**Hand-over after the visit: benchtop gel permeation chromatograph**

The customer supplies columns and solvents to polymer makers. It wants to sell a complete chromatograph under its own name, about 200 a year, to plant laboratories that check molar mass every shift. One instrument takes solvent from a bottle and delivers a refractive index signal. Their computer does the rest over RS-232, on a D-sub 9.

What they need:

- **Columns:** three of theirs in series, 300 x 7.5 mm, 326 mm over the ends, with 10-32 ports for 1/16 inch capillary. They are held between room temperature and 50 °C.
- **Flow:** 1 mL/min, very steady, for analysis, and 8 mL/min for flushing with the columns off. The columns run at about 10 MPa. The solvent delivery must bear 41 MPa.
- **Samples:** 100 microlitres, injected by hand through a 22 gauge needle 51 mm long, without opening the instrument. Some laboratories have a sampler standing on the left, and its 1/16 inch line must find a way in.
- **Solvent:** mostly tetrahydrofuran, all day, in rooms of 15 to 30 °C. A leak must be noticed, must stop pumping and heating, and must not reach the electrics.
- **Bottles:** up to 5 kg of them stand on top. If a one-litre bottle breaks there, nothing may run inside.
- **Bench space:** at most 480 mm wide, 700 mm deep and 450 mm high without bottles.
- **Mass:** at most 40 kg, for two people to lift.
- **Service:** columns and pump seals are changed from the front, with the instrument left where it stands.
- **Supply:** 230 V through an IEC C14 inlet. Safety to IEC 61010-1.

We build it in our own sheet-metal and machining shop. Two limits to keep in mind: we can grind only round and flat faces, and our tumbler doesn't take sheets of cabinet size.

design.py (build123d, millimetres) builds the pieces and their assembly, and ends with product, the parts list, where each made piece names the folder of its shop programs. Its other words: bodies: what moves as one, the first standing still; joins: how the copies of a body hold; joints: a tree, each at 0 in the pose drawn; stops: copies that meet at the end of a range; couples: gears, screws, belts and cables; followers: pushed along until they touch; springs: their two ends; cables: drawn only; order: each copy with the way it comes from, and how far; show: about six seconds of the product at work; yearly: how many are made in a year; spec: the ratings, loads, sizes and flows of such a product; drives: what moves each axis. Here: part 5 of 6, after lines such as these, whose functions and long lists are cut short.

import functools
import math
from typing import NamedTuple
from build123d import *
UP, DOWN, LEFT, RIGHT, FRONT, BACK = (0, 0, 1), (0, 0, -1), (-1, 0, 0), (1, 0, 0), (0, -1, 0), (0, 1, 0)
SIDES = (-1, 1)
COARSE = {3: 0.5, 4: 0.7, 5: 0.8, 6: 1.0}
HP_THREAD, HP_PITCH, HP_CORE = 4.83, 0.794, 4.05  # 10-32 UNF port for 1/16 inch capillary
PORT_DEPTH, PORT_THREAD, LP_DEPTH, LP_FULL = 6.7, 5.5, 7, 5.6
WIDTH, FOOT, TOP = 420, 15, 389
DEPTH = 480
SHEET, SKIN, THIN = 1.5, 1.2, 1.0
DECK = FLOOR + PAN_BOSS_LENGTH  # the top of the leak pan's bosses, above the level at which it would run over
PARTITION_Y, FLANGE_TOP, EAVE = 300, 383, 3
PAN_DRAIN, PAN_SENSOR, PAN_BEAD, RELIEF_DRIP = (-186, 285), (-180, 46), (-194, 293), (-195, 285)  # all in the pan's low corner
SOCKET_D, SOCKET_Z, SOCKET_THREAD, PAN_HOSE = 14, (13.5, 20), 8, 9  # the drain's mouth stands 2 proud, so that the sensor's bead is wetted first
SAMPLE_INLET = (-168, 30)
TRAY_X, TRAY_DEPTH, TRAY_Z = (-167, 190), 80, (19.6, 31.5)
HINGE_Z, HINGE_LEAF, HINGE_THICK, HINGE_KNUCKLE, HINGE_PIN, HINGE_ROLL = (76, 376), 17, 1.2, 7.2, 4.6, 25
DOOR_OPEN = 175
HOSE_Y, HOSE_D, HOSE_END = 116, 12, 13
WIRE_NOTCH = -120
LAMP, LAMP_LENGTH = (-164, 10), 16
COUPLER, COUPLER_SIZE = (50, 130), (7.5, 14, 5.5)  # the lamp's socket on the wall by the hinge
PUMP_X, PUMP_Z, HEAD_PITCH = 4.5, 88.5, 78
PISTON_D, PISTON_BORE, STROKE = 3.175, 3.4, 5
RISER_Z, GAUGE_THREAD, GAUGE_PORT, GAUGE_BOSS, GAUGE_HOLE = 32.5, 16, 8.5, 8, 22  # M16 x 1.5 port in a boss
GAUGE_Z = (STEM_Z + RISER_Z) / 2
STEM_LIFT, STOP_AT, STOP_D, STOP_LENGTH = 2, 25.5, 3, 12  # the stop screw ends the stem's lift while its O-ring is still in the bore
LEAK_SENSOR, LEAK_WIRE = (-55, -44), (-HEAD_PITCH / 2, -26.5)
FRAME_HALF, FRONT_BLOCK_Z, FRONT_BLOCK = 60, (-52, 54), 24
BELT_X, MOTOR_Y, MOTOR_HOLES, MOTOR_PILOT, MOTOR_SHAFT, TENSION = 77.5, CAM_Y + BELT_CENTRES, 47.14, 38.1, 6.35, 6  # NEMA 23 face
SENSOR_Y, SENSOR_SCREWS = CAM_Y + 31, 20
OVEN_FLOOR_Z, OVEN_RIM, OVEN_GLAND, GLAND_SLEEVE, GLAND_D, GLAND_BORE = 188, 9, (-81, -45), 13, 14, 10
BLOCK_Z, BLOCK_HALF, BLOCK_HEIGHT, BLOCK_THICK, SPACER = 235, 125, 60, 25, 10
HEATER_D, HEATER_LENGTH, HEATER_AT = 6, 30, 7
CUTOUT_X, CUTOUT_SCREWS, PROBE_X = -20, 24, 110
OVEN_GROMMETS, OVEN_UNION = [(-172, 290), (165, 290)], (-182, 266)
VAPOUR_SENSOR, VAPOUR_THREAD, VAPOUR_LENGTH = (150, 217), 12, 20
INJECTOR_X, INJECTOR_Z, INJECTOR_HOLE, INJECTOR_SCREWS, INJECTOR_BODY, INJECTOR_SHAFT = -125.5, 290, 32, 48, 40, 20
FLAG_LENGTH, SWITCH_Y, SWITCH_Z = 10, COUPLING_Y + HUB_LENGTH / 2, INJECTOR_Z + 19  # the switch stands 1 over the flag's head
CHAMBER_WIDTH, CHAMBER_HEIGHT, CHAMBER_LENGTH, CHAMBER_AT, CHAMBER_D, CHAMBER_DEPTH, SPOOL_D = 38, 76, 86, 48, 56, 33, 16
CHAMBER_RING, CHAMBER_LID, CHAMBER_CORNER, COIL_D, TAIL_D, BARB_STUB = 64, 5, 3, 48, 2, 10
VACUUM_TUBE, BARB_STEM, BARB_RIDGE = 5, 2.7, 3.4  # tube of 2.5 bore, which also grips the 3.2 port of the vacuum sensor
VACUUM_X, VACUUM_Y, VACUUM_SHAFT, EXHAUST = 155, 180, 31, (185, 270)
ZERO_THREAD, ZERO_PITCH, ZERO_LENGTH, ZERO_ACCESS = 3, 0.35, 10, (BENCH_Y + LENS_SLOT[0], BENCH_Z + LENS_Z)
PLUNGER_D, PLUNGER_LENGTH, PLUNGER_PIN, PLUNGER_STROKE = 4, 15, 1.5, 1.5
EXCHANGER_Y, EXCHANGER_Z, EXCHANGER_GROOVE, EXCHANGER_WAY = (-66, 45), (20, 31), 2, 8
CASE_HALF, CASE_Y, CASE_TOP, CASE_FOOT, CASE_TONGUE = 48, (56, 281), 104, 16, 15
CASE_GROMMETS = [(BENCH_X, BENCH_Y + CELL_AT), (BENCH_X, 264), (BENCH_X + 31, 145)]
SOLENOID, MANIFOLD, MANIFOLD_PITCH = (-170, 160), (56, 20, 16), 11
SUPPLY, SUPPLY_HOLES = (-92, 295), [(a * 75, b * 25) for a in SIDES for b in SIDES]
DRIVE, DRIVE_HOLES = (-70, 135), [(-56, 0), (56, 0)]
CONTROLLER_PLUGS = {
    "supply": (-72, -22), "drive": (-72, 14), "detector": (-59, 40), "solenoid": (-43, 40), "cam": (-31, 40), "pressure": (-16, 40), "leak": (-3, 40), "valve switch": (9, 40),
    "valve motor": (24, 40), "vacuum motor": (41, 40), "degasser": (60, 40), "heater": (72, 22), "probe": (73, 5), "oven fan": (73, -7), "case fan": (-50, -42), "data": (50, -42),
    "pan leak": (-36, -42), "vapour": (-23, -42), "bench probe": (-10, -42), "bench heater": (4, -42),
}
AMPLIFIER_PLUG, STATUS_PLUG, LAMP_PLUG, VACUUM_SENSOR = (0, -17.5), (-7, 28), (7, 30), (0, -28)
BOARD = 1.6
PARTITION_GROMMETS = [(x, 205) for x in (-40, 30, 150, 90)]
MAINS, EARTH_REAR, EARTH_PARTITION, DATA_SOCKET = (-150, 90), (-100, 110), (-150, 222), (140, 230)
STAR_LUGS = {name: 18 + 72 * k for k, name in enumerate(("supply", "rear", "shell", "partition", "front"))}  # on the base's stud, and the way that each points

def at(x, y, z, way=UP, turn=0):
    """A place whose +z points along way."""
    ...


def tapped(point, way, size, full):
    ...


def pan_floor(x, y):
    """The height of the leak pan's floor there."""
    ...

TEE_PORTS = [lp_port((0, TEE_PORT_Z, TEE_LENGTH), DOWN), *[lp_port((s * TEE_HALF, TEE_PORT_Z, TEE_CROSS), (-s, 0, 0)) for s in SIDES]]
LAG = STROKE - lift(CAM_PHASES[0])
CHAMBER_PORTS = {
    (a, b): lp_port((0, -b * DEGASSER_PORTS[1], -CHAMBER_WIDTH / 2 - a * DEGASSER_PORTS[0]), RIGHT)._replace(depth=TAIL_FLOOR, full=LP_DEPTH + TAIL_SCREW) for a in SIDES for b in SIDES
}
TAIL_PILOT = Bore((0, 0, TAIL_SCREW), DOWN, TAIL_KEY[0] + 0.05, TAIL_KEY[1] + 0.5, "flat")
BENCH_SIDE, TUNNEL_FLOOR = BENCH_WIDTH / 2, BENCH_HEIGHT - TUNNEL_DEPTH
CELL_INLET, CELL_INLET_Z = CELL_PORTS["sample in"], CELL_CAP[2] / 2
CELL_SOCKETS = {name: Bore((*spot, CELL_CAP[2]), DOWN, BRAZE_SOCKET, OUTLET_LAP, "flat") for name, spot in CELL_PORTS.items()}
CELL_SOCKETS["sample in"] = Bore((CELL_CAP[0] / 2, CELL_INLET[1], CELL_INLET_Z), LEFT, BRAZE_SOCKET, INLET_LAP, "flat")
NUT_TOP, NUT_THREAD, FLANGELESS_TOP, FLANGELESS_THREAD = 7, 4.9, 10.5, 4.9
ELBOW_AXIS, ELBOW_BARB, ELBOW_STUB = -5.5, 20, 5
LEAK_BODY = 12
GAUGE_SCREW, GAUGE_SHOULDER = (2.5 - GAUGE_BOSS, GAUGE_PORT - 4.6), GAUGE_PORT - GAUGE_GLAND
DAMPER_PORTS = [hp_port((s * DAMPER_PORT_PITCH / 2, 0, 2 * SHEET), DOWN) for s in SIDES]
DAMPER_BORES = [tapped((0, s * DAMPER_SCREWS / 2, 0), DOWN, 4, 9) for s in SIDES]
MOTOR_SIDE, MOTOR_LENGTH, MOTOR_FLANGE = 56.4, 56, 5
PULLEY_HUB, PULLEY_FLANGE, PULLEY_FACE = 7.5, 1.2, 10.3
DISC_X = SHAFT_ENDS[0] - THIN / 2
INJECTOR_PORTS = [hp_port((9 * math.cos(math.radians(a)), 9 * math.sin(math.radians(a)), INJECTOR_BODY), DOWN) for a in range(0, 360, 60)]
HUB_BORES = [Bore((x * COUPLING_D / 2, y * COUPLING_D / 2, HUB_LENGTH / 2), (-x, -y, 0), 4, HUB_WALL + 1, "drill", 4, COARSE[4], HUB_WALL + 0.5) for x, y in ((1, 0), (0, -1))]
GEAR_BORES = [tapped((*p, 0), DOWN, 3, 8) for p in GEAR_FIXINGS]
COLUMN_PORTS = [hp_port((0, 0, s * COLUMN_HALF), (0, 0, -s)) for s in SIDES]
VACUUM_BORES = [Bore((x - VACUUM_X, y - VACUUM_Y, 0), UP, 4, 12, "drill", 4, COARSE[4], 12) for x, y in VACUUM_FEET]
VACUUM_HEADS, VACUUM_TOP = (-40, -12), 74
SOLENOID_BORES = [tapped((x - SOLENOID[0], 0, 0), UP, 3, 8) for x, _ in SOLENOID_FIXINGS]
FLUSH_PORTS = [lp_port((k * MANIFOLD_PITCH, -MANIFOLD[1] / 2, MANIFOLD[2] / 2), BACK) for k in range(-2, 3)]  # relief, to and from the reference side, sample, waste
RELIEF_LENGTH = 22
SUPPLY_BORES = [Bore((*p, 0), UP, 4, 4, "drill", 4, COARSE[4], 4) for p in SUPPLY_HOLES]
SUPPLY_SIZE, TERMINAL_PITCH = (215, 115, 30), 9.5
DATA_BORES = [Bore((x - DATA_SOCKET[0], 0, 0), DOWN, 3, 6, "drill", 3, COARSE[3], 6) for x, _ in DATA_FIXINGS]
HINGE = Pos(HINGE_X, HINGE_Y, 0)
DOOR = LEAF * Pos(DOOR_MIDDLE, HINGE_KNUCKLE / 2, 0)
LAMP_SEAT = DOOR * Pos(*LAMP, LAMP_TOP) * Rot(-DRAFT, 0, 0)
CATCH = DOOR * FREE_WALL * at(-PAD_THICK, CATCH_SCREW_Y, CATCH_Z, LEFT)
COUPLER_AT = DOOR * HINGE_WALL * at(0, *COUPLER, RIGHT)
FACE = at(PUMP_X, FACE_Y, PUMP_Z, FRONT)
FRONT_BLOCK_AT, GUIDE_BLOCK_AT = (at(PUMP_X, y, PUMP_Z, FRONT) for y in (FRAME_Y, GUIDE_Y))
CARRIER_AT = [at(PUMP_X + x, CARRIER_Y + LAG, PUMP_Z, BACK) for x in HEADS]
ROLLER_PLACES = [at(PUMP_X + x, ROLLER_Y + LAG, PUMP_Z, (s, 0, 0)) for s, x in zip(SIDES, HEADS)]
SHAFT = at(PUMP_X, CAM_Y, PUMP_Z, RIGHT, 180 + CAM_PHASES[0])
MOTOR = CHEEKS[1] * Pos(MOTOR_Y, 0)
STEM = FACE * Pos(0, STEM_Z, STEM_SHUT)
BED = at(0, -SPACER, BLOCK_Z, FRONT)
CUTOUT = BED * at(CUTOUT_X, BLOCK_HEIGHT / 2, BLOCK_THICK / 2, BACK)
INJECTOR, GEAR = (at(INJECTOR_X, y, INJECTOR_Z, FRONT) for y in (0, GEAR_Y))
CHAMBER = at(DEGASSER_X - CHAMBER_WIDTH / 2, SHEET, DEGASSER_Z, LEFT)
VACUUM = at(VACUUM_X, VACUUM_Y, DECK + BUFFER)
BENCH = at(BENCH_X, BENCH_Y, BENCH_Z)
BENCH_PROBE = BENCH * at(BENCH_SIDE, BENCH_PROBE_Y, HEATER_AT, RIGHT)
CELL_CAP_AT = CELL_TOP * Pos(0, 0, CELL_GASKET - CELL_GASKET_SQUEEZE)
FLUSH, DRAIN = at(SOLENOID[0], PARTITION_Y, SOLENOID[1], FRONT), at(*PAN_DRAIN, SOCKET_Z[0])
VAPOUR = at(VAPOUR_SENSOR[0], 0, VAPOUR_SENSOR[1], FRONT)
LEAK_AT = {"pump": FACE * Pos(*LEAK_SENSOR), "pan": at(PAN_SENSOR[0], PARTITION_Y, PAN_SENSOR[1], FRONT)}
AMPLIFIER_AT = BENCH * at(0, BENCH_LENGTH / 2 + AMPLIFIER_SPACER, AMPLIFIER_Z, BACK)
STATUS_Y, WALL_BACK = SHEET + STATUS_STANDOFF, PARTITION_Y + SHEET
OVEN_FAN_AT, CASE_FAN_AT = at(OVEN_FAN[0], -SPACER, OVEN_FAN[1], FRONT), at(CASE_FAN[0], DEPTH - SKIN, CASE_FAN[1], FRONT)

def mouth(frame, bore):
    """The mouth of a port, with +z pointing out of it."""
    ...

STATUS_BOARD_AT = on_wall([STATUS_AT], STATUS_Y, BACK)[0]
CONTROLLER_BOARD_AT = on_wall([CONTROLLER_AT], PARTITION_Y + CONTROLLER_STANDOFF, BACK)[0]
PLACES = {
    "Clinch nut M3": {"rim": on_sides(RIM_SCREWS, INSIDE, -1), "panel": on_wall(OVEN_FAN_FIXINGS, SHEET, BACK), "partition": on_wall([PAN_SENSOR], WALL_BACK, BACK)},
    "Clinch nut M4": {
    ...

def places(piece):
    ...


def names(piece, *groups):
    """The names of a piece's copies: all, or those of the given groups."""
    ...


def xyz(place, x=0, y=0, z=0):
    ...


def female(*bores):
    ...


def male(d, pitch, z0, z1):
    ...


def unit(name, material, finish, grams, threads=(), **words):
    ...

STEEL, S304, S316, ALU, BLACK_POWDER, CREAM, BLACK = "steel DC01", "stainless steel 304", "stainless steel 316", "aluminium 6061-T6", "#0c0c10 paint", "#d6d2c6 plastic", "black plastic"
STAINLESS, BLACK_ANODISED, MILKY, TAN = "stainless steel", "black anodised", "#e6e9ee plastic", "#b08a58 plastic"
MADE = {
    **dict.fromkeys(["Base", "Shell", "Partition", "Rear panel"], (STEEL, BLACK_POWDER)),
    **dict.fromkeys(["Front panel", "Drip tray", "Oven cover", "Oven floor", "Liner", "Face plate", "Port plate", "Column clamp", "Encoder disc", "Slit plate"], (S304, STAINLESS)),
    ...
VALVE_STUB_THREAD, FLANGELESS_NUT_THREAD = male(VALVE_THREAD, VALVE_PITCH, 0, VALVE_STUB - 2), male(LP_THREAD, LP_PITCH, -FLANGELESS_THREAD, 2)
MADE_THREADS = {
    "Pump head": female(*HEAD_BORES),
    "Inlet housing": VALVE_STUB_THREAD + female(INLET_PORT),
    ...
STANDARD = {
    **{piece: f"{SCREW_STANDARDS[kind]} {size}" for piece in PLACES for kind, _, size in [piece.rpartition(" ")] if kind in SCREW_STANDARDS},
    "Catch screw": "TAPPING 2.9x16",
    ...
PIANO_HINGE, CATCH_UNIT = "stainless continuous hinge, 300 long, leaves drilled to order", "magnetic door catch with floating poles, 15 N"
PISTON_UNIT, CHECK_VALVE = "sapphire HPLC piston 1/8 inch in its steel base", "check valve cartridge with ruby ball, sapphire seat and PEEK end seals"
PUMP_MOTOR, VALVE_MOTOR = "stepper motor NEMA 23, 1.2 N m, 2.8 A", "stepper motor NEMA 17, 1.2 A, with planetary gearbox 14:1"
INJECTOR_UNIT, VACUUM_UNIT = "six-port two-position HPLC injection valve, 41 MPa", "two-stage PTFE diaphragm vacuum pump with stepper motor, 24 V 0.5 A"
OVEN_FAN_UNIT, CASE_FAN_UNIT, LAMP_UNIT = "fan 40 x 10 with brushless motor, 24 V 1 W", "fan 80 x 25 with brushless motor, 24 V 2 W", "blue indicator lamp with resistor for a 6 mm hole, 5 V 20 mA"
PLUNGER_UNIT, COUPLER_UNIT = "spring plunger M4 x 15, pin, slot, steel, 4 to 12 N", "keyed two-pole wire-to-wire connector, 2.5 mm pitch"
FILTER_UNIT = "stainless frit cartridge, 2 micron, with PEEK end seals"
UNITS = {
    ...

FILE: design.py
    "Hose clip": unit("nylon P-clip 14 mm", "PA6", CREAM, 1),
    "Hinge fixed leaf": unit(PIANO_HINGE, S304, STAINLESS, 110),
    "Hinge moving leaf": unit(PIANO_HINGE, S304, STAINLESS, 70),
    "Catch housing": unit(CATCH_UNIT, "PS", "#e2dcc0 plastic", 10),
    "Catch magnet": unit(CATCH_UNIT, "steel", "blackened steel", 14),
    "Lamp holder": unit(LAMP_UNIT, "PA6", BLACK, 2, male(6, 0.75, -10, 0)),
    "Lamp lens": unit(LAMP_UNIT, "PC", "#58b4ff plastic", 0.1),
    "Lamp nut": {"bought": "ISO4035 M6x0.75", "finish": "brass"},
    "Lamp socket": unit(COUPLER_UNIT, "PA6", MILKY, 0.5),
    "Lamp plug": unit(COUPLER_UNIT, "PA6", MILKY, 0.3),
    "Piston rod": unit(PISTON_UNIT, "glass", "clear", 1.3),
    "Piston base": unit(PISTON_UNIT, S316, STAINLESS, 2.2),
    "Piston seal": unit("spring-energised PTFE piston seal 1/8 inch", "PTFE", BLACK, 0.1, flexible=True),  # its spring is not drawn
    "Valve cartridge": unit(CHECK_VALVE, S316, STAINLESS, 0.7),
    "Valve ball": unit(CHECK_VALVE, "glass", "#c0143c plastic", 0.02),
    "Outlet filter": unit(FILTER_UNIT, S316, STAINLESS, 0.6),  # the frit is drawn as an open bore
    "Filter seal": unit(FILTER_UNIT, "PPSU", TAN, 0.01),  # PEEK
    "Pulse damper": unit("flow-through diaphragm pulse damper, 41 MPa, 0.9 mL, gives 6 microlitres per MPa, two 10-32 ports", S316, STAINLESS, 560, female(*DAMPER_PORTS, *DAMPER_BORES)),
    "Tail ferrule": unit("flat-bottom PTFE ferrule for 2 mm tube", "PTFE", MILKY, 0.07),
    "Compression nut": unit("stainless 10-32 compression nut with ferrule for 1/16 inch tube", S316, STAINLESS, 2, male(HP_THREAD, HP_PITCH, -NUT_THREAD, 2.5)),
    "Tube nut": unit("PEEK 1/4-28 flangeless nut with ferrule for 1/16 inch tube", "PPSU", TAN, 0.8, FLANGELESS_NUT_THREAD),  # PEEK
    "Inlet nut": unit("PEEK 1/4-28 fingertight nut with ferrule for 1/8 inch tube", "PPSU", TAN, 2, FLANGELESS_NUT_THREAD),  # PEEK
    "Degasser nut": unit("short 1/4-28 flangeless nut with ferrule for 1/8 inch tube", "acetal (POM)", BLACK, 0.5, FLANGELESS_NUT_THREAD),
    "Stem seal": unit("O-ring 6 x 1, perfluoroelastomer FFKM, for tetrahydrofuran", "rubber FKM", "black rubber", 0.04),
    "Chamber seal": unit(f"O-ring {CHAMBER_RING - 2} x 2, silicone in a seamless FEP jacket, for tetrahydrofuran", "silicone", "#b5533c rubber", 0.9),
    "Pressure transducer": unit("flush pressure transducer M16 x 1.5, 60 MPa, 5 V", S316, STAINLESS, 90, male(GAUGE_THREAD, 1.5, *GAUGE_SCREW)),
    "Transducer seal": unit("spring-energised PTFE face seal 11 x 14.4 x 2, 70 MPa", "PTFE", BLACK, 0.2, flexible=True),  # its spring is not drawn
    "Leak sensor": unit("self-heated thermistor leak sensor, 470 Ohm, 5 V", "PP", CREAM, 2),
    "Bush": unit("sintered bronze bush 16 x 22 x 16", "sintered bronze", "bronze", 18.9),  # sold 0.04 over size for its press fit, and drawn as fitted
    "Cam pin": unit("spring pin ISO 8752 4 x 20", "spring steel", "blackened steel", 1.3),  # sold 0.5 over size, and drawn as fitted
    "Roller shim": unit("inner-ring shim washer 6 x 9 x 0.5", "spring steel", "steel", 0.13),
    "Cam pulley": unit("timing pulley HTD 3M, 60 teeth, for a 9 mm belt, bore 10", ALU, "aluminium", 98, female(tapped((0, 16.5, PULLEY_HUB / 2), FRONT, 5, 11.5))),
    "Motor pulley": unit("timing pulley HTD 3M, 15 teeth, for a 9 mm belt, bore 6.35", ALU, "aluminium", 9, female(tapped((0, 9, PULLEY_HUB / 2), FRONT, 3, 5.8))),
    "Belt": unit("timing belt HTD 300-3M-9", "rubber CR", "black rubber", 7),
    "Pump motor": unit(PUMP_MOTOR, "steel", "black paint", 690),
    "Pump motor shaft": unit(PUMP_MOTOR, "steel", "steel", 7),
    "Cam sensor": unit("slotted light barrier 5 mm, 5 V", "PC", BLACK, 3),
    "Needle sleeve": unit("PTFE tube 3 x 0.7, for a 22 gauge needle", "PTFE", MILKY, 1.2),
    "Needle ferrule": unit("flat-bottom PTFE ferrule for 3 mm tube", "PTFE", MILKY, 0.1),
    "Needle washer": unit("large washer ISO 7093 M6, stainless", S304, STAINLESS, 2.8),
    "Column": unit("GPC column 300 x 7.5, mixed bed", S316, STAINLESS, 135, female(*COLUMN_PORTS)),
    "Heater": unit("cartridge heater 6 x 30, 24 V 50 W", S304, STAINLESS, 6),
    "Thermal cutout": unit("hermetically sealed bimetal thermal cut-out 60 C, 10 A", "bakelite", BLACK, 7),
    "Oven probe": unit("screw-in NTC temperature sensor M6, 2.2 kOhm", S304, STAINLESS, 8, male(6, 1, -8, 0)),
    "Vapour sensor": unit("flameproof solvent vapour sensor M12 x 1 with sintered cap, 5 V 60 mA", S316, STAINLESS, 24, male(VAPOUR_THREAD, 1, -VAPOUR_LENGTH, 0)),
    "Oven fan frame": unit(OVEN_FAN_UNIT, "PBT-GF30", BLACK, 9),
    "Oven fan rotor": unit(OVEN_FAN_UNIT, "PBT-GF30", BLACK, 6),
    "Case fan frame": unit(CASE_FAN_UNIT, "PBT-GF30", BLACK, 55),
    "Case fan rotor": unit(CASE_FAN_UNIT, "PBT-GF30", BLACK, 30),
    "Injector body": unit(INJECTOR_UNIT, S316, STAINLESS, 270, female(*INJECTOR_PORTS)),
    "Injector rotor": unit(INJECTOR_UNIT, S316, STAINLESS, 30),
    "Coupling hub": unit("Oldham coupling hub 25, bore 8, for two M4 set screws", ALU, "aluminium", 12, female(*HUB_BORES)),
    "Coupling disc": unit("Oldham coupling disc 25, 3 N m, for 1.9 mm and 3 degrees of misalignment", "acetal (POM)", BLACK, 5.7),
    "Valve motor": unit(VALVE_MOTOR, "steel", "black paint", 510, female(*GEAR_BORES)),
    "Valve motor shaft": unit(VALVE_MOTOR, "steel", "steel", 10),
    "Valve switch": unit("inductive proximity switch M8 x 30, NPN, range 1.5 mm, 24 V", "brass", "nickel", 12, male(8, 1, 0, 30)),
    "Membrane coil": unit("coil of gas-permeable fluoropolymer tube, two channels", "PTFE", MILKY, 25),
    "Vacuum barb": unit("hose barb M5 with sealing washer, for tube of 2.5 mm bore", S316, STAINLESS, 2.8, male(5, COARSE[5], -BARB_STUB, 0)),
    "Status lamp": unit("green light-emitting diode, 5 mm, 20 mA", "PC", "#27d04a plastic", 0.3),
    "Vacuum pump": unit(VACUUM_UNIT, "aluminium", "aluminium", 600, female(*VACUUM_BORES)),
    "Vacuum pump shaft": unit(VACUUM_UNIT, "steel", "steel", 60),
    "Lens": unit("mounted collimator lens, 20 mm, f 130", "glass", "clear", 12),
    "Zero screw": unit("fine adjusting screw M3 x 0.35 x 10 with ball tip and nylon patch", S304, STAINLESS, 0.5, male(ZERO_THREAD, ZERO_PITCH, 1, ZERO_LENGTH)),
    "Plunger body": unit(PLUNGER_UNIT, "steel", "blackened steel", 0.92, male(PLUNGER_D, COARSE[PLUNGER_D], -PLUNGER_LENGTH, 0)),
    "Plunger pin": unit(PLUNGER_UNIT, "steel", "steel", 0.05),
    "Bench heater": unit("cartridge heater 6 x 30 with thermal fuse, 24 V 15 W", S304, STAINLESS, 6),
    "Bench probe": unit("ring-lug NTC temperature sensor for M3, 2.2 kOhm", "copper", "tin", 1),
    "Flow cell": unit("quartz refractometer flow cell, two chambers of 8 microlitres", "glass", "clear", 5),
    "Mirror": unit("front-surface mirror 13 x 22 x 3", "glass", "chrome", 2),
    "Detector lamp": {"bought": "LED 5", "finish": "clear"},
    "Photodiode": unit("twin photodiode with common anode, in a 5 mm case", "PC", "clear", 0.3),
    "Flush valve": unit("three-way solenoid valve on a PPS manifold with five 1/4-28 ports, 24 V 2.5 W", "PPS-GF40", TAN, 80, female(*SOLENOID_BORES, *FLUSH_PORTS)),
    "Relief valve": unit("inert pressure relief valve 1/4-28, opens at 0.35 MPa", "PPS-GF40", TAN, 3, FLANGELESS_NUT_THREAD),
    "Power supply": unit("enclosed power supply 230 V to 24 V 200 W", "aluminium", "aluminium", 660, female(*SUPPLY_BORES)),
    "Stepper drive": unit("microstepping drive module, 24 V 4.2 A", "aluminium", "black paint", 230),
    "Mains inlet": unit("IEC 60320 C14 inlet with two-pole switch and T3.15 A fuse, 250 V", "PA6 V0", BLACK, 30),
    "Data socket": unit("D-sub 9 socket with tapped flange", "steel", "nickel", 8, female(*DATA_BORES)),
    "Jack post": unit("D-sub jack post, M3 male, 4-40 UNC female", "brass", "nickel", 0.9, male(3, COARSE[3], -6, 0)),
    "Earth terminal": unit("insulated ring terminal M4", "copper", "tin", 1),
    "Lock washer": unit("serrated lock washer DIN 6798 M4", S304, STAINLESS, 0.15),
    "Spacer": unit("nylon spacer 4.3 x 10 x 10", "PA6", MILKY, 0.7),
    "Board spacer": unit("nylon spacer 3.2 x 6 x 5", "PA6", MILKY, 0.1),
}
PIECES = {
    **{
        name: {"folder": name.lower().replace(" ", "_"), "material": material, "finish": finish, **({"threads": MADE_THREADS[name]} if name in MADE_THREADS else {})}
        for name, (material, finish) in MADE.items()
    },
    **{name: {"bought": size, "material": S304, "finish": STAINLESS} if "screw" in name or size.startswith(("ISO403", "ISO7089", "ISO10511")) else {"bought": size} for name, size in STANDARD.items()},
    **UNITS,
}


def one(*pieces):
    return [f"{piece}-1" for piece in pieces]


def joined(how, some, piece):
    return [[name, f"{piece}-1", how] for name in some]


NUT_SHEETS = {"base": "Base", "panel": "Front panel", "partition": "Partition", "rear": "Rear panel", "bracket": "Valve bracket", "degasser": "Degasser plate", "detector": "Detector floor"}
# Set screws, the valve's flag, the plunger and the piston glands are set with thread-locking compound, which has no join here
JOINS = [
    ["Drip tray-1", "Front panel-1", "weld"],
    *[join for group, sheet in NUT_SHEETS.items() for join in joined("press", names("Clinch nut M4", group), sheet)],
    *joined("press", names("Clinch nut M3", "rim"), "Shell"),
    *joined("press", names("Clinch nut M3", "panel"), "Front panel"),
    *joined("press", names("Clinch nut M3", "partition"), "Partition"),
    *joined("press", names("Clinch nut M5"), "Base"),
    ["Bottle tray-1", "Shell-1", "rests"],
    ["Hole plug-1", "Shell-1", "snap"],
    *joined("press", names("Controller standoff"), "Partition"),
    *joined("press", names("Degasser standoff"), "Degasser plate"),
    *joined("press", names("Insert"), "Door"),
    *joined("glue", one("Door pull", "Catch pad", "Lamp socket"), "Door"),
    ["Door hose-1", "Door-1", "glue"],  # bedded in epoxy in the notches of the ribs
    *joined("glue", one("Hinge filler"), "Shell"),
    *joined("weld", one("Drain spigot", "Oven collar"), "Oven floor"),
    ["Exhaust bush-1", names("Pan boss")[-1], "press"],
    *joined("weld", names("Pan boss") + one("Drain socket"), "Leak pan"),  # TIG, tight all round, on a jig that gives the fall
    *joined("clamp", names("Hose clip"), "Drain hose"),
    *[[column, clamp, "clamp"] for column in names("Column") for clamp in names("Column clamp")],  # the columns stand proud of the block, and the bars are screwed down on them
    *joined("press", names("Bush", "front"), "Front block"),
    *joined("press", names("Bush", "guide"), "Guide block"),
    *[[dowel, piece, "press"] for dowel, piece in zip(names("Dowel"), 2 * one("Front block", "Front block", "Guide block", "Guide block"))],
    *joined("press", names("Bearing inner ring") + names("Cam pin"), "Camshaft"),
    *[[f"{a}-{k}", f"{b}-{k}", "press"] for k in (1, 2) for a, b in (("Cam pin", "Cam"), ("Roller pin", "Carrier"), ("Roller inner ring", "Roller pin"))],
    *[[seal, housing, "press"] for seal, housing in zip(names("Piston seal", "rear"), names("Seal housing"))],
    ["Purge tip-1", "Purge stem-1", "press"],
    *joined("crimp", names("Needle ferrule"), "Needle sleeve"),
    ["Cover insulation-1", "Oven cover-1", "glue"],
    ["Block insulation-1", "Front panel-1", "glue"],
    *joined("solder", names("Status lamp"), "Degasser board"),
    *joined("solder", one("Detector lamp", "Photodiode"), "Amplifier board"),
    *joined("glue", one("Slit plate", "Flow cell", "Mirror"), "Optical bench"),  # the zero screw takes up their errors
    ["Cell mask-1", "Flow cell-1", "glue"],  # its slot centred on the chambers
    *joined("glue", one("Case top insulation", "Case end insulation", "Case front insulation") + names("Case side insulation"), "Detector case"),
    ["Case floor insulation-1", "Detector floor-1", "glue"],
]

# ---------------------------------------------------------------- Axes

PURGE_TURN, PURGE_OPEN, INJECT, DOOR_WIDE = 540, 360 * STEM_LIFT, 60, 7
PISTONS = dict(zip((1, 2), ("left", "right")))
BODIES = {
    "cabinet": [],
    "door": [
        *one("Door", "Liner", "Door pull", "Catch pad", "Catch housing", "Catch magnet", "Catch screw", "Lamp holder", "Lamp lens", "Lamp nut", "Lamp socket", "Lamp plug", "Door hose", "Hinge moving leaf"),
        *names("Insert"), *names("Button screw M4x8", "liner"), *names("Washer M4", "liner"), *names("Pan screw M4x8", "door"),
    ],
    "purge knob": one("Purge stem", "Purge tip", "Stem seal", "Purge knob", "Set screw M4x10"),
    "camshaft": [*one("Camshaft", "Cam pulley", "Encoder disc", "Set screw M5x10"), *names("Cam"), *names("Cam pin"), *names("Bearing inner ring"), *names("Button screw M4x8", "disc"), *names("Lock washer", "disc"), *names("Washer M4", "disc")],
    "pump rotor": one("Pump motor shaft", "Motor pulley", "Set screw M3x6"),
    **{f"{side} piston": [f"{piece}-{k}" for piece in ("Carrier", "Piston gland", "Piston rod", "Piston base", "Roller pin", "Roller shim", "Roller inner ring")] for k, side in PISTONS.items()},
    **{f"{side} roller": [f"Roller outer ring-{k}"] for k, side in PISTONS.items()},
    "injector rotor": [*one("Injector rotor", "Coupling disc", "Valve flag", "Valve motor shaft"), *names("Coupling hub"), *names("Set screw M4x6")],
    "degasser shaft": one("Vacuum pump shaft"),
    "oven fan": one("Oven fan rotor"),
    "case fan": one("Case fan rotor"),
}


def joint(name, kind, moves, place, axis, on="cabinet", **words):
    return {"name": name, "type": kind, "on": on, "moves": moves, "at": xyz(place), "axis": list(axis), **words}


JOINTS = [
    joint("door", "hinge", "door", HINGE * Pos(0, 0, sum(HINGE_Z) / 2), UP, range=[-DOOR_OPEN, DOOR_WIDE]),
    joint("purge", "screw", "purge knob", STEM, FRONT, pitch=1, range=[0, PURGE_OPEN]),
    joint("cam", "hinge", "camshaft", SHAFT, RIGHT),
    joint("pump motor", "hinge", "pump rotor", MOTOR, RIGHT),
    *[joint(f"{side} piston", "slide", f"{side} piston", CARRIER_AT[k - 1], FRONT, range=[LAG - STROKE, LAG]) for k, side in PISTONS.items()],
    *[joint(f"{side} roller", "hinge", f"{side} roller", ROLLER_PLACES[k - 1], RIGHT, f"{side} piston") for k, side in PISTONS.items()],
    joint("injector", "hinge", "injector rotor", INJECTOR, FRONT, range=[0, INJECT]),
    joint("degasser", "hinge", "degasser shaft", VACUUM * Pos(0, 0, VACUUM_SHAFT), BACK),
    joint("oven fan", "hinge", "oven fan", OVEN_FAN_AT, FRONT),
    joint("case fan", "hinge", "case fan", CASE_FAN_AT, FRONT),
]
DRIVES = [
    {"joint": "cam", "by": one("Pump motor", "Pump motor shaft"), "rated": 2.3, "peak": 4.5, "speed": 780, "brake": False},
    {"joint": "injector", "by": one("Valve motor", "Valve motor shaft"), "rated": 1.6, "peak": 3, "speed": 240, "brake": False},
    {"joint": "degasser", "by": one("Vacuum pump", "Vacuum pump shaft"), "rated": 0.13, "peak": 0.2, "speed": 2400, "brake": False},
    {"joint": "oven fan", "by": one("Oven fan frame", "Oven fan rotor"), "rated": 0.0005, "peak": 0.001, "speed": 30000, "brake": False},
    {"joint": "case fan", "by": one("Case fan frame", "Case fan rotor"), "rated": 0.003, "peak": 0.006, "speed": 15000, "brake": False},
]

# ---------------------------------------------------------------- Tubes and wires


def lead(d, finish, *route):
    """A run through points; it leaves a place along that place's +z, and enters the last one against it."""
    spots = [(p[0], p[1]) if isinstance(p, tuple) and isinstance(p[0], str) else ("cabinet", p) for p in route]
    line = [p.position if isinstance(p, Location) else Vector(p) for _, p in spots]
    through = []
    for k, (body, p) in enumerate(spots):
        legs = [(b - a).normalized() / (b - a).length for a, b in zip(line[max(k - 1, 0):], line[max(k, 1):k + 2])]
        way = p.z_axis.direction * (-1 if k == len(line) - 1 else 1) if isinstance(p, Location) else sum(legs, Vector()).normalized()
        through.append([body, [round(v, 2) for v in line[k]], [round(v, 3) for v in way]])
    return {"d": d, "finish": finish, "through": through}


def grommet(spot, y, way, angle, off=4.2):
    """Both mouths of a grommet in an upright sheet, off its middle."""
    x, z = spot[0] + off * math.cos(math.radians(angle)), spot[1] + off * math.sin(math.radians(angle))
    return [at(x, y + SHEET / 2 + s * 5 * way[1], z, way) for s in SIDES]


def gland(spot, z, way, angle, off, reach=5):
    """Both mouths of a grommet in a level sheet."""
    x, y = spot[0] + off * math.cos(math.radians(angle)), spot[1] + off * math.sin(math.radians(angle))
    return [at(x, y, z + s * reach * way[2], way) for s in SIDES]


def oven_gland(way, angle):
    return gland(OVEN_GLAND, OVEN_FLOOR_Z + (OVEN_RIM - GLAND_SLEEVE) / 2, way, angle, 2.2, (OVEN_RIM + GLAND_SLEEVE) / 2 + 1)


def plug(name, dx=0):
    x, y = CONTROLLER_PLUGS[name]
    return CONTROLLER_BOARD_AT * Pos(x + dx, y, BOARD + 6)


def terminal(k):
    """The supply's screws from below: live, neutral, earth, three minus, three plus."""
    return at(SUPPLY[0] + SUPPLY_SIZE[0] / 2 - 8, WALL_BACK + 18, SUPPLY[1] + (k - 4) * TERMINAL_PITCH, BACK)


def drive_terminal(dx):
    return at(DRIVE[0] + dx, WALL_BACK + 20, DRIVE[1] + 47)


def loom(name, d, way_through, angle, *rest, dx=0, finish="grey plastic"):
    """From a plug of the controller through one of the partition's grommets."""
    start, mouths = plug(name, dx), grommet(PARTITION_GROMMETS[way_through], PARTITION_Y, FRONT, angle)
    a, b = start.position, mouths[0].position
    return lead(d, finish, start, ((a.X + b.X) / 2, 342 + angle / 20, (a.Z + b.Z) / 2), *mouths, *rest)


def nut_end(piece, group, k, top=NUT_TOP):
    return PLACES[piece][group][k] * Pos(0, 0, top)


def steel(*route):
    return lead(1.6, STAINLESS, *route)


def ptfe(*route, d=1.6):
    return lead(d, MILKY, *route)


def in_door(x, y, z):
    return "door", tuple(xyz(DOOR, x, y, z))


def twist(start, end, side, pitch=16):
    """One wire of a twisted pair between two points."""
    frame, length = Plane(start, z_dir=Vector(end) - Vector(start)), math.dist(start, end)
    count = round(4 * length / pitch)
    return [tuple(xyz(frame.location * Rot(0, 0, 90 * k), 0.65 * side, 0, k * length / count)) for k in range(count + 1)]


def injector_port(k):
    return nut_end("Compression nut", "injector", k)


def column_end(k, side):
    return nut_end("Compression nut", "columns", 2 * k + (side > 0))


def cell_port(name):
    """The floor of the socket that a capillary is brazed into."""
    return mouth(CELL_CAP_AT, CELL_SOCKETS[name]) * Pos(0, 0, -CELL_SOCKETS[name].depth)


def by_bench(*points):
    return [tuple(xyz(BENCH, *p)) for p in points]


def exchanger():
    """The capillary's way along the hairpin, and through the notch in the bench's wall to the cell's cap."""
    x, (start, turn), (low, high), bend = BENCH_SIDE - EXCHANGER_GROOVE / 2, EXCHANGER_Y, EXCHANGER_Z, 6
    spots = [
        (x + 3, start + 4, low, BACK), (x, start + 16, low, BACK), (x, turn, low, BACK),
        (x, turn + (high - low) / 2, (low + high) / 2, UP), (x, turn, high, FRONT), (x, start + bend, high, FRONT),
    ]
    return [*[BENCH * at(*spot) for spot in spots], CELL_CAP_AT * at(x - bend, CELL_INLET[1], CELL_INLET_Z, LEFT), cell_port("sample in")]


def flush_port(k):
    return nut_end("Tube nut", "flush", k, FLANGELESS_TOP)


def leak_probe(sensor, bead):
    """Two wires from a leak sensor to its bead, which lies on the floor that it watches."""
    x, y, floor = bead
    wires = [
        lead(0.8, STAINLESS, LEAK_AT[sensor] * at(3 * s, -LEAK_BODY / 2, 9, FRONT), (x + 9 + 4 * s, y - 1.5, floor + 8 - s), (x + s, y, floor + 0.9))
        for s in SIDES
    ]
    return [*wires, lead(1.6, RED, (x - 1.5, y, floor + 0.9), (x + 1.5, y, floor + 0.9))]


def vacuum_port(head, side):
    return VACUUM * Pos(7 * side, VACUUM_HEADS[head], VACUUM_TOP)


def heater_end(side, dz):
    return at(side * BLOCK_HALF, -SPACER - HEATER_AT, BLOCK_Z + dz, (side, 0, 0))


def earth_end(stud):
    return PLACES["Earth terminal"][f"{stud} earth"][0] * at(18.3, 0, 2.45, RIGHT)


def mains_tab(dx):
    return at(MAINS[0] + dx, DEPTH - 32, MAINS[1] - 13.5, FRONT)


LEFT_WAY, RIGHT_WAY = OVEN_GROMMETS
CELL_WAY, AMPLIFIER_WAY, HEATER_WAY = CASE_GROMMETS
EARTH, RED, DARK = "#7aa82a plastic", "red plastic", "black rubber"
LAMP_WIRES = list(zip(SIDES, ("#c8a030 plastic", "#5a3050 plastic")))
TUBES = [
    ptfe(nut_end("Degasser nut", "all", 2, 6), (119, -20, 99), (129, -27, 89), (137, -20, 85), nut_end("Degasser nut", "all", 1, 6), d=3.2),
    ptfe(nut_end("Degasser nut", "all", 0, 6), (123, -21, 83), (137, -39, 71), (141, -60, 58), (130, -87, 37), (92, -98, 21), (49, -92, 30), (21, -70, 44), (8, -47, 57), mouth(FACE, TEE_PORTS[0]) * Pos(0, 0, 14), d=3.2),
    ptfe(nut_end("Tube nut", "tee", 0, FLANGELESS_TOP), (-24, -8, 55), (-27, -13, 45), (-31, -18, 42), nut_end("Tube nut", "heads", 0, FLANGELESS_TOP)),
    ptfe(nut_end("Tube nut", "tee", 1, FLANGELESS_TOP), (32, -7, 55), (31, -11, 43), (37, -16, 39), nut_end("Tube nut", "heads", 1, FLANGELESS_TOP)),
    *[
        steel(nut_end("Compression nut", "heads", k), (PUMP_X + s * 40, -16, 131), (PUMP_X + s * 37, -9, 131), (PUMP_X + s * 34, -11, 121), (PUMP_X + s * 30, -21, 116.5), nut_end("Compression nut", "purge", k))
        for k, s in enumerate(SIDES)
    ],
    steel(
        nut_end("Compression nut", "purge", 2), (0, -27, 73), (-8, -34, 72), (-16, -41, 84), (-30, -46, 104), (-48, -45, 132), (-63, -45, 144), (-77, -45, 136), (-83, -45, 150),
        *oven_gland(UP, 225), (-78, -52, 214), (-62, -62, 245), (-44, -61, 280), (-44, -42, 292), nut_end("Compression nut", "damper", 1),
    ),
    steel(nut_end("Compression nut", "damper", 0), (-61, -34, 290), (-72, -60, 272), (-100, -64, 262), (-126, -61, 272), injector_port(4)),
    steel(injector_port(0), (-107, -58, 296), (-112, -61, 310), (-139, -64, 310), (-148, -65, 288), (-126, -67, 272), (-104, -68, 290), (-126, -68, 313), (-145, -60, 298), injector_port(3)),  # 100 microlitre loop
    steel(
        nut_end("Compression nut", "needle", 0), (-147, -46, 167), (-143, -35, 158), (-128, -30, 153.5), (-104, -32, 153.5), (-90, -39, 157), *oven_gland(UP, 135),
        (-98, -44, 212), (-150, -52, 258), (-153, -54, 292), (-139, -56, 301), injector_port(2),
    ),
    steel(injector_port(5), (-110, -56, 278), (0, -48, 272), (165, -44, 268), (180, -36, 260), column_end(2, 1)),
    steel(column_end(2, -1), (-181, -31, 245), column_end(1, -1)),
    steel(column_end(1, 1), (181, -31, 225), column_end(0, 1)),
    steel(column_end(0, -1), (-186, -40, 228), (-187, -42, 254), nut_end("Compression nut", "oven", 1)),
    steel(nut_end("Compression nut", "oven", 0), (-180, 42, 248), (-150, 36, 140), (-122, 26, 90), nut_end("Compression nut", "detector", 1)),
    steel(nut_end("Compression nut", "detector", 0), *exchanger()),  # potted with heat-conducting epoxy from the groove's start to the tunnel
    # The cell's other three capillaries have a bore of 0.75; they pass lid and case straight, and are bent afterwards.
    steel(cell_port("sample out"), *gland(CELL_WAY, CASE_TOP, UP, 300, 1.1), (-147, 118, 134), (-159, 268, 124), flush_port(2)),
    steel(flush_port(0), (-181, 268, 118), (-158, 120, 126), *gland(CELL_WAY, CASE_TOP, DOWN, 180, 1.1), cell_port("reference in")),
    steel(cell_port("reference out"), *gland(CELL_WAY, CASE_TOP, UP, 60, 1.1), (-150, 122, 127), (-170, 268, 120), flush_port(1)),
    ptfe(flush_port(3), (-138, 282, 126), (-112, 250, 138), (-60, 150, 158), (10, 108, 162), (86, 98, 140), (92, 72, 68), (104, 44, 50), nut_end("Compression nut", "waste", 0)),
    ptfe(mouth(FLUSH, FLUSH_PORTS[0]) * Pos(0, 0, RELIEF_LENGTH), (-193, 289, 80), at(*RELIEF_DRIP, pan_floor(*RELIEF_DRIP) + 5)),  # the relief valve drips by the pan's sensor
    ptfe(DRAIN * at(0, ELBOW_BARB, ELBOW_AXIS, BACK), (-180, 345, 7), (-148, 400, 5), (-142, 460, 4.6), (-142, DEPTH + 30, 4.6), d=PAN_HOSE),  # under the base, to the user's waste bottle
    ptfe(injector_port(1), (-111, -55, 302), (-90, -54, 280), (-81, -50, 225), *oven_gland(DOWN, 315), (-78, -43, 131), (-83, -40, 92), (-95, -38, 56)),
    ptfe(
        (-206, 30, 442), (-191, 30, 434), (-181, 30, 416), *gland(SAMPLE_INLET, TOP, DOWN, 0, 0), (-184, 31, 345), (-184, 29, 314), (-177, 20, 298), *grommet(LEFT_WAY, 0, FRONT, 90), (-166, -36, 285), (-130, -44, 252), (-86, -42, 214),
        *oven_gland(DOWN, 45), (-73, -42, 144), (-64, -38, 113),
    ),  # spare line for a sampler, with both ends free
    lead(2.4, "#1c5fb4 plastic", (-206, 30, 442), (-198, 30, 438.8), (-191, 30, 434)),
    ptfe(nut_end("Vacuum barb", "all", 1, 13), (122, 122, 102), (122, 134, 132), (138, 140, 142), vacuum_port(0, -1), d=VACUUM_TUBE),
    ptfe(vacuum_port(0, 1), (155, 154, 137), vacuum_port(1, -1), d=VACUUM_TUBE),
    ptfe(vacuum_port(1, 1), (172, 184, 141), (185, 248, 112), *[at(*EXHAUST, z, way) for z, way in ((DECK + 5, DOWN), (FOOT - 4, UP))], d=VACUUM_TUBE),  # vapour leaves through a boss of the pan
    # The coil's four tails run through the chamber's wall and their ferrules, and end in the hollow screws.
    *[ptfe(*[CHAMBER * at(x, *port.at[1:], way) for x, way in ((LP_DEPTH + TAIL_PILOT.depth, RIGHT), (CHAMBER_AT - COIL_D / 2 + 1.4, LEFT))], d=TAIL_D) for port in CHAMBER_PORTS.values()],
    ptfe(STATUS_BOARD_AT * Pos(*VACUUM_SENSOR, BOARD + 8), (156, 66, 140), (146, 108, 134), (132, 116, 112), nut_end("Vacuum barb", "all", 0, 13), d=VACUUM_TUBE),
]

# Rails. 230 V, 1 A: inlet with switch and fuse, to the supply. 24 V, 8.3 A: supply, to the pump's drive (2.8 A a phase) and to the controller (6 A).
# 5 V, 0.4 A: the controller's regulator, to its processor and the sensors. The mains switch cuts all drives; there is no stop button and no brake.
# Pump motor: drive module, set by the plug "drive". Valve motor (1.2 A) and vacuum motor (0.5 A): one driver each on the controller.
# Oven heaters (4.2 A, through the cut-out), bench heater (0.6 A) and flush valve: one transistor each. Both fans: straight from 24 V.
# Cam sensor, pressure transducer, valve switch and oven probe: the processor's inputs, each by the plug of its name.
# Bench probe: a bridge and an 18-bit converter on the controller, which resolve 1 mK.
# Leak sensors in tray and pan, and the oven's vapour sensor: plugs "leak", "pan leak" and "vapour"; each stops the pump and all heaters.
# Amplifier board: plug "detector". Degasser board, with vacuum sensor, two green lamps and the door's blue one: plug "degasser".
# Plugs: JST XH wherever 24 V is on a pin, the smaller PH for 5 V sensors and data; drive and degasser have pin counts of their own.
# Earth: from the inlet to the main stud on the base; from there one lead each, on a lug of its own, to supply, partition, front panel, rear panel and shell.
# The rear panel's leads let it stand behind the cabinet; the shell's lead is fitted and undone through the open back.
WIRES = [
    lead(2.8, "brown plastic", mains_tab(-7), (-150, 400, 60), (-70, 375, 45), (-22, 372, 130), (-8, 362, 230), terminal(0)),
    lead(2.8, "blue plastic", mains_tab(7), (-136, 404, 60), (-66, 384, 47), (-14, 380, 130), (-3, 370, 237), terminal(1)),
    lead(2.8, EARTH, mains_tab(0), (-160, 426, 68), (-178, 428, 46), (-160, 452, 30), (-104, 454, 22), earth_end("inlet")),
    lead(2.8, EARTH, earth_end("rear"), (-58, 464, 100), (-20, 440, 85), (-24, 442, 45), (-60, 458, 30), earth_end("star rear")),
    lead(2.8, EARTH, earth_end("star supply"), (-28, 426, 28), (10, 400, 60), (8, 388, 150), (3, 380, 243), terminal(2)),
    lead(2.8, EARTH, earth_end("star partition"), (-94, 384, 42), (-100, 350, 150), (-108, 314, 214), earth_end("partition")),
    lead(2.8, EARTH, earth_end("shell"), (-196, 424, 190), (-176, 432, 165), (-128, 416, 70), (-110, 430, 30), earth_end("star shell")),
    lead(2.8, EARTH, earth_end("star front"), (-46, 384, 30), (-42, 352, 62), (-38, 348, 170), (-40, 330, 210), *grommet(PARTITION_GROMMETS[0], PARTITION_Y, FRONT, 90), (-90, 150, 190), (-130, 16, 135), earth_end("front")),
    lead(2.6, DARK, terminal(4), (26, 340, 305), plug("supply", -2.5)),
    lead(2.6, RED, terminal(7), (28, 344, 320), plug("supply", 2.5)),
    lead(2.2, DARK, terminal(3), (-20, 352, 250), (-100, 328, 210), drive_terminal(-37)),
    lead(2.2, RED, terminal(6), (-20, 358, 275), (-96, 332, 214), drive_terminal(-32)),
    lead(4, "grey plastic", plug("drive"), (20, 356, 250), (-40, 334, 222), drive_terminal(17)),
    lead(5, DARK, drive_terminal(-20), (-80, 330, 204), (-54, 328, 206), *grommet(PARTITION_GROMMETS[0], PARTITION_Y, FRONT, 180), (-25, 255, 190), (14, 222, 148), at(20, MOTOR_Y, PUMP_Z + MOTOR_SIDE / 2)),
    loom("detector", 4, 0, 270, (-70, 268, 190), (-136, 258, 145), *gland(AMPLIFIER_WAY, CASE_TOP, DOWN, 0, 0), AMPLIFIER_AT * at(0, AMPLIFIER_PLUG[1] - 3, BOARD + 5, FRONT)),
    *[
        loom("solenoid", 1.4, 0, 14 + 12 * s, (-60, 255, 200 + s), (-152 + s, 230, 168), at(SOLENOID[0] + 2 * s, PARTITION_Y - 42, SOLENOID[1], FRONT), dx=1.25 * s, finish=finish)
        for s, finish in zip(SIDES, (RED, DARK))
    ],
    loom("cam", 3, 1, 200, (-20, 250, 180), (-74, 200, 130), (-74, 180, 94), at(PUMP_X + DISC_X, SENSOR_Y + 6, PUMP_Z, BACK)),
    loom("pressure", 4, 1, 270, (22, 200, 180), (8, 85, 142), FACE * at(0, GAUGE_Z, -42, DOWN)),
    *[
        loom(
            "leak", 1.4, 1, 342 + 12 * s, (10, 200, 172 + s), (-10 + s, 75, 140), (-12 + s, 54, 100), (-16 + s, 50, 68), (-30, 40, 62 - s),
            *[FRONT_BLOCK_AT * Pos(LEAK_WIRE[0], LEAK_WIRE[1] - s, z) for z in (-FRONT_BLOCK, 1)],
            (-44, -5, 60 - s), (-56, -6, 58 - s), (-63 + s, -6, 51), LEAK_AT["pump"] * at(-LEAK_BODY / 2, s, 8, LEFT), dx=s, finish=DARK,
        )
        for s in SIDES
    ],
    *leak_probe("pump", (-68, -3, TRAY_Z[0] + THIN)),
    loom("pan leak", 2.4, 3, 270, (72, 278, 170), (20, 284, 90), (-90, 291, 50), LEAK_AT["pan"] * at(LEAK_BODY / 2, 0, 8, RIGHT), finish=DARK),
    *leak_probe("pan", (*PAN_BEAD, pan_floor(*PAN_BEAD))),
    loom("vapour", 3, 3, 0, (105, 200, 215), (146, 70, 217), VAPOUR * at(0, 0, -VAPOUR_LENGTH, DOWN)),
    *[
        loom(
            "bench heater", 1.4, 3, 180 + 14 * s, (30, 215, 195 - s), (-105, 152 + s, 145), *gland(HEATER_WAY, CASE_TOP, DOWN, 90 + 42 * s, 1.1),
            *by_bench((31 - s, -13, 42), (35, -3 + s, 18)), BENCH * at(BENCH_SIDE, s, HEATER_AT, RIGHT), dx=1.25 * s, finish=finish,
        )
        for s, finish in zip(SIDES, (RED, DARK))
    ],
    loom("bench probe", 2, 3, 100, (30, 208, 202), (-105, 144, 148), *gland(HEATER_WAY, CASE_TOP, DOWN, 270, 0.95), *by_bench((30, -17, 36), (27, -17, 14)), BENCH_PROBE * at(13, 0, 1.8, RIGHT)),
    loom("valve switch", 3, 1, 125, (-10, 220, 250), (-105, 60, 352), (-122, 25, 357), at(INJECTOR_X, SWITCH_Y, SWITCH_Z + 30)),
    loom("valve motor", 4, 1, 55, (0, 230, 232), (-110, 162, 285), GEAR * at(0, 0, -75, DOWN), finish=DARK),
    loom("vacuum motor", 4, 2, 270, (152, 250, 175), (155, 210, 126), VACUUM * Pos(0, 25, 52), finish=DARK),
    loom("degasser", 4, 2, 330, (180, 200, 170), (170, 70, 85), STATUS_BOARD_AT * Pos(*STATUS_PLUG, BOARD + 6)),
    loom("heater", 1.8, 2, 200, (150, 150, 250), *grommet(RIGHT_WAY, 0, FRONT, 90), (140, -32, 305), (60, -34, 304), (-8, -24, 299), CUTOUT * Pos(4, 0, 20), dx=-1, finish=RED),
    loom("heater", 1.8, 2, 165, (146, 150, 246), *grommet(RIGHT_WAY, 0, FRONT, 270), (162, -14, 255), (142, -16, 235), heater_end(1, -1), dx=1, finish=DARK),
    loom("heater", 1.8, 2, 130, (60, 180, 250), (-160, 45, 262), *grommet(LEFT_WAY, 0, FRONT, 270), (-164, -14, 255), (-142, -16, 235), heater_end(-1, -1), dx=1, finish=DARK),
    lead(1.8, RED, CUTOUT * Pos(-4, 0, 20), (-36, -22, 291), (-50, -24, 277), (-90, -17, 270), (-128, -14, 269), (-139, -14, 248), heater_end(-1, 1)),
    lead(1.8, RED, CUTOUT * Pos(-4, 0, 20), (-12, -30, 294), (30, -30, 272), (122, -27, 272), (139, -14, 250), heater_end(1, 1)),
    loom("probe", 3, 2, 85, (156, 150, 254), *grommet(RIGHT_WAY, 0, FRONT, 180), (140, -20, 295), (118, -18, 294), BED * at(PROBE_X, BLOCK_HEIGHT / 2 + 14, HEATER_AT, BACK)),
    loom("oven fan", 3.2, 2, 30, (162, 150, 250), *grommet(RIGHT_WAY, 0, FRONT, 0), (156, -24, 300), (110, -14, 304), OVEN_FAN_AT * at(20, 10, 5, RIGHT)),
    lead(3.2, DARK, plug("case fan"), (50, 370, 290), (20, 400, 200), (-12, 445, 270), CASE_FAN_AT * at(40, 0, 12, RIGHT)),
    lead(4, "grey plastic", plug("data"), (166, 365, 290), (155, 385, 160), (142, 425, 205), at(DATA_SOCKET[0], DEPTH - SKIN - 12, DATA_SOCKET[1], FRONT)),
    *[
        lead(
            1.2, finish, STATUS_BOARD_AT * Pos(LAMP_PLUG[0], LAMP_PLUG[1] + s * 1.25, BOARD + 6), (174, 32, 73 - s), (177, 22, 80 - s), (175, 6, 85 - s), (176, -5, 85 - s),
            *twist((181, -11, 87), (207, -14, 81), s), in_door(-203, -4, 81 - s), in_door(-201.5, 22, 82 - s), in_door(-195, 42 + s, 90), in_door(-196, 49 + s, 108),
            ("door", COUPLER_AT * at(1.25 * s, -5, COUPLER_SIZE[2] / 2, FRONT)),
        )
        for s, finish in LAMP_WIRES
    ],
    *[
        lead(
            1.2, finish, ("door", COUPLER_AT * at(1.25 * s, COUPLER_SIZE[1], COUPLER_SIZE[2] / 2, BACK)), in_door(-202, 62, 156 - s), in_door(-200.5, 90, 152 - s), in_door(-198, 108, 152 - s),
            in_door(-178 + s, 113, 172), in_door(WIRE_NOTCH + s, HOSE_Y - 2, 250), in_door(WIRE_NOTCH + s, HOSE_Y - 3, 290), in_door(-113 + s, 109, 328),
            *[in_door(*p) for p in twist((-113, 103, 344.5), (-160, 17, 364), s)], ("door", LAMP_SEAT * at(s * 0.7, 0, -LAMP_LENGTH, DOWN)),
        )
        for s, finish in LAMP_WIRES
    ],
]

# ---------------------------------------------------------------- Order of assembly


def put(some, way, travel, **words):
    return {"put": some, "from": [round(v, 4) for v in way], "travel": travel, **words}


def first(*pieces):
    return {"put": one(*pieces)}


def fit(piece, *groups, travel=12, sign=1):
    """Copies that go in along their own axes, one step for each direction."""
    chosen, steps = names(piece, *groups), {}
    for name, place in zip(names(piece), places(piece)):
        if name in chosen:
            steps.setdefault(tuple(round(sign * v, 4) + 0.0 for v in place.z_axis.direction), []).append(name)
    return [put(some, way, travel) for way, some in steps.items()]


def earth(stud):
    return [step for piece in ("Button screw M4x8", "Lock washer", "Earth terminal", "Nut M4") for step in fit(piece, f"{stud} earth")]


def group(name, *steps):
    return {"group": name, "steps": [s for step in steps for s in (step if isinstance(step, list) else [step])]}


def way_of(place, sign=1):
    return place.z_axis.direction * sign


def both(*pieces, k):
    return [f"{piece}-{k}" for piece in pieces]


DOOR_OUT, DOOR_IN = way_of(DOOR * at(0, 0, 0, FRONT)), way_of(CATCH)
ORDER = group(
    "all",
    first("Base"), fit("Clinch nut M4", "base"), fit("Clinch nut M5"), fit("Foot", sign=-1), fit("Button screw M5x10", travel=25),
    group("leak pan", first("Leak pan"), fit("Pan boss", travel=20), put(one("Drain socket"), UP, 12)), put(["@leak pan"], UP, 25), put(one("Drain elbow"), DOWN, 10), put(one("Exhaust bush"), UP, 20),
    group(
        "chamber", first("Vacuum chamber"), put(one("Membrane coil"), LEFT, 40), fit("Tail ferrule", travel=20), fit("Tail screw", travel=20), put(one("Chamber seal"), LEFT, 10), put(one("Chamber lid"), LEFT, 10),
        fit("Cap screw M4x16", "chamber", travel=20), fit("Vacuum barb"),
    ),
    group("degasser board", first("Degasser board"), fit("Status lamp")),
    group("degasser plate", first("Degasser plate"), fit("Clinch nut M4", "degasser"), fit("Degasser standoff", travel=20, sign=-1), put(["@degasser board"], BACK, 25), fit("Pan screw M3x8", "degasser")),
    group(
        "valve drive", first("Valve bracket"), fit("Clinch nut M4", "bracket"), put(one("Valve motor", "Valve motor shaft"), BACK, 30), fit("Pan screw M3x8", "gear"),
        put(one("Valve switch"), UP, 35), fit("Switch nut", travel=18), put(names("Coupling hub", "motor"), FRONT, 45), fit("Set screw M4x6", "motor"), put(one("Coupling disc"), FRONT, 35),
    ),
    group(
        "front", first("Front panel"), put(one("Drip tray"), FRONT, 20), fit("Clinch nut M4", "panel"), fit("Clinch nut M3", "panel"), fit("Grommet", "panel"),
        put(one("Waste union") + names("Line union", "oven"), FRONT, 20), fit("Union nut", "waste", "oven", travel=20), fit("Compression nut", "waste", "oven"),
        put(one("Pulse damper"), BACK, 10), fit("Button screw M4x8", "damper"), fit("Compression nut", "damper"),
        put(["@chamber"], BACK, 30), put(one("Port plate"), FRONT, 10), fit("Pan screw M3x12", "ports", travel=16), fit("Degasser nut"),
        put(["@degasser plate"], BACK, 30), fit("Button screw M4x8", "degasser"),
        put(one("Injector body", "Injector rotor"), FRONT, 30), fit("Button screw M4x8", "injector"),
        put(names("Coupling hub", "valve"), BACK, 15), fit("Set screw M4x6", "valve"), put(one("Valve flag"), UP, 15), put(["@valve drive"], BACK, 30), fit("Button screw M4x8", "bracket"),
        earth("front"), put(one("Port block"), FRONT, 10), fit("Button screw M4x8", "port block back"),
    ),
    put(["@front"], FRONT, 130), fit("Button screw M4x8", "panel"),
    *[
        step for k, side in PISTONS.items() for step in (
            group(f"{side} carrier", {"put": both("Carrier", k=k)}, put(both("Piston rod", "Piston base", k=k), FRONT, 15), put(both("Piston gland", k=k), FRONT, 45)),
            group(f"{side} housing", {"put": both("Seal housing", k=k)}, put(both("Piston seal", k=k + 2), BACK, 8)),
            group(
                f"{side} head", {"put": both("Pump head", k=k)}, put(both("Piston seal", k=k), BACK, 10), put(both("Backup ring", k=k), BACK, 8),
                put(both("Valve cartridge", "Valve ball", k=k), DOWN, 12), put(both("Inlet housing", k=k), DOWN, 12),
                put(both("Valve cartridge", "Valve ball", k=k + 2), UP, 12), put(both("Outlet housing", k=k), UP, 12),
            ),
        )
    ],
    group("stem", first("Purge stem"), put(one("Purge tip"), BACK, 6), put(one("Stem seal"), BACK, 12)),
    group("purge block", first("Purge block"), put(one("Outlet filter") + names("Filter seal"), DOWN, 12), fit("Outlet housing", "filter"), fit("Compression nut", "purge")),
    group("tee", first("Inlet tee"), fit("Tube nut", "tee"), put(one("Inlet nut"), FRONT, 12)),
    group("guide", first("Guide block"), fit("Bush", "guide", travel=20)),
    group(
        "right plate", first("Right plate"),
        group("motor", first("Pump motor", "Pump motor shaft"), put(one("Motor pulley"), RIGHT, 22), fit("Set screw M3x6")),
        put(["@motor"], LEFT, 30), fit("Cap screw M4x22", travel=60), fit("Washer M4", "motor"), fit("Lock nut M4", "motor"),
    ),
    group(
        "camshaft", first("Camshaft"), put(["Cam-1"], LEFT, 50), put(["Cam-2"], RIGHT, 75), fit("Cam pin", travel=25),
        *[put(both("Bearing inner ring", "Bearing outer ring", k=k), way, 35) for k, way in ((1, LEFT), (2, RIGHT))],
    ),
    group(
        "pump", first("Front block"), fit("Bush", "front", travel=20, sign=-1), put(one("Face plate"), FRONT, 10), put(["@purge block"], FRONT, 15), fit("Cap screw M4x35", "purge", travel=40),
        put(one("Transducer seal"), BACK, 40), put(one("Pressure transducer"), BACK, 40), put(["@tee"], FRONT, 10), fit("Cap screw M3x35", travel=40),
        fit("Leak sensor", "pump"), fit("Pan screw M3x20", "pump", travel=25), fit("Return spring"), put(["@left carrier"], BACK, 95), put(["@right carrier"], BACK, 95), put(["@guide"], BACK, 50),
        fit("Dowel"), put(names("Roller shim"), BACK, 22), *[put(both("Roller inner ring", "Roller outer ring", k=k), BACK, 22) for k in PISTONS], fit("Roller pin", travel=40),
        put(one("Left plate"), LEFT, 20), put(one("Tie bar"), RIGHT, 10), fit("Cap screw M5x20", "left", travel=25),
        {"put": ["@camshaft"], "path": [[20, 0, 0], [0, 30, 0], [0, 0, 80]]}, put(["@right plate"], RIGHT, 70), fit("Cap screw M5x20", "right", travel=25),
        put(one("Cam pulley"), RIGHT, 25), fit("Set screw M5x10", travel=25),
        {"put": one("Belt"), "in_place": "wound"},  # a closed belt, walked over the flanges with the motor slid forward
        put(one("Encoder disc"), LEFT, 10), fit("Washer M4", "disc"), fit("Lock washer", "disc"), fit("Button screw M4x8", "disc"), put(one("Cam sensor"), BACK, 20), fit("Pan screw M3x8", "sensor"),
        put(names("Seal retainer"), FRONT, 40), *[put([f"@{side} {part}"], FRONT, 40) for part in ("housing", "head") for side in PISTONS.values()], fit("Cap screw M4x35", "heads", travel=40),
        fit("Compression nut", "heads"), fit("Tube nut", "heads"), put(["@stem"], FRONT, 30), fit("Pan screw M3x12", "stop", travel=16),
        put(one("Purge knob"), FRONT, 22), fit("Set screw M4x10"), fit("Buffer", "pump", sign=-1),
    ),
    {"put": ["@pump"], "path": [[0, 70, 0], [0, 0, 150]]}, fit("Cap screw M4x20", "pump", travel=25),
    group("amplifier", first("Amplifier board"), put(one("Detector lamp", "Photodiode"), FRONT, 10)),
    group("cell", first("Flow cell"), put(one("Cell mask"), BACK, 5)),
    group(
        "bench", first("Optical bench"), put(one("Slit plate", "Mirror", "Lens"), UP, 30), put(["@cell"], UP, 30),
        put(one("Cell gasket"), UP, 12), put(one("Cell cap"), UP, 12), fit("Pan screw M3x30", travel=35), put(one("Bench lid"), UP, 10), fit("Pan screw M3x8", "bench"),
        put(one("Zero screw"), LEFT, 12), put(one("Plunger body", "Plunger pin"), RIGHT, 12),
        put(one("Bench heater"), RIGHT, 35), fit("Set screw M3x4", "bench"), put(one("Bench probe"), RIGHT, 10), fit("Pan screw M3x8", "probe"),
        fit("Board spacer", sign=-1), put(["@amplifier"], BACK, 15), fit("Pan screw M3x12", "amplifier", travel=16),
    ),
    group(
        "detector case", first("Detector case"), fit("Case grommet"), put(one("Case top insulation"), DOWN, 85),
        put(names("Case side insulation"), DOWN, 75), put(one("Case end insulation", "Case front insulation"), DOWN, 75),
    ),
    group(
        "detector", first("Detector floor"), fit("Clinch nut M4", "detector"), put(one("Case floor insulation"), UP, 60),
        fit("Line union", "detector", travel=20), fit("Union nut", "detector", travel=20), fit("Compression nut", "detector"),
        fit("Spacer", "bench"), put(["@bench"], UP, 50), fit("Cap screw M4x20", "bench", travel=25), put(["@detector case"], UP, 75), fit("Button screw M4x8", "case"),
    ),
    put(["@detector"], UP, 75), fit("Cap screw M4x20", "detector", travel=25),
    group("vacuum pump", first("Vacuum pump", "Vacuum pump shaft"), fit("Buffer", "vacuum", sign=-1)), put(["@vacuum pump"], UP, 60), fit("Cap screw M4x20", "vacuum", travel=25),
    group(
        "partition", first("Partition"), fit("Clinch nut M4", "partition"), fit("Clinch nut M3", "partition"), fit("Controller standoff", travel=15, sign=-1), fit("Grommet", "partition"),
        put(one("Power supply", "Stepper drive", "Controller board"), BACK, 20), fit("Button screw M4x5", "supply"), fit("Button screw M4x8", "drive"), fit("Pan screw M3x8", "controller"),
        put(one("Flush valve"), FRONT, 10), fit("Pan screw M3x8", "solenoid"), fit("Tube nut", "flush"), put(one("Relief valve"), DOWN, 12),
        fit("Leak sensor", "pan"), fit("Pan screw M3x20", "pan", travel=25), earth("partition"),
    ),
    put(["@partition"], UP, 40), fit("Button screw M4x8", "partition"),
    fit("Button screw M4x16", travel=20), fit("Lock washer", "star", travel=16), fit("Earth terminal", "inlet earth", travel=16), fit("Nut M4", "star", travel=16),
    *[fit("Earth terminal", f"star {name} earth") for name in STAR_LUGS], fit("Lock washer", "lugs"), fit("Nut M4", "lugs"),
    group(
        "rear", first("Rear panel"), fit("Clinch nut M4", "rear"), put(one("Mains inlet"), BACK, 40), fit("Pan screw M3x8", "mains"), fit("Nut M3"),
        put(one("Data socket"), FRONT, 12), fit("Jack post"), put(one("Case fan frame", "Case fan rotor"), FRONT, 10), fit("Washer M4", "fan"), fit("Cap screw M4x35", "fan", travel=40), fit("Lock nut M4", "fan"),
        earth("rear"),
    ),
    group(
        "needle port", first("Needle port"), put(one("Needle nut"), BACK, 15), put(one("Needle washer"), BACK, 12), put(one("Needle sleeve"), FRONT, 70),
        fit("Needle ferrule"), put(one("Needle cap"), FRONT, 10),
    ),
    put(["@needle port"], FRONT, 20), fit("Compression nut", "needle"),
    group("oven floor", first("Oven floor"), put(one("Drain spigot"), DOWN, 10), put(one("Oven collar"), DOWN, 12)),
    group("drain", first("Drain hose"), put(["Hose clip-2"], DOWN, 115), put(["Hose clip-1"], DOWN, 35)),
    {"put": ["@drain"], "path": [[0, -20, 0], [0, 0, 20], [0, -80, 0]]}, fit("Button screw M4x8", "clips"),
    {"put": ["@oven floor"], "path": [[0, 0, 15], [0, -90, 0]]}, fit("Button screw M4x8", "oven floor", "port block"), put(one("Vapour sensor"), FRONT, 25), put(one("Vapour nut"), BACK, 25),
    group(
        "oven block", first("Oven block"), fit("Heater", travel=35), fit("Set screw M3x4", "heaters"), put(one("Thermal cutout", "Oven probe"), UP, 12), fit("Pan screw M3x8", "cutout"),
    ),
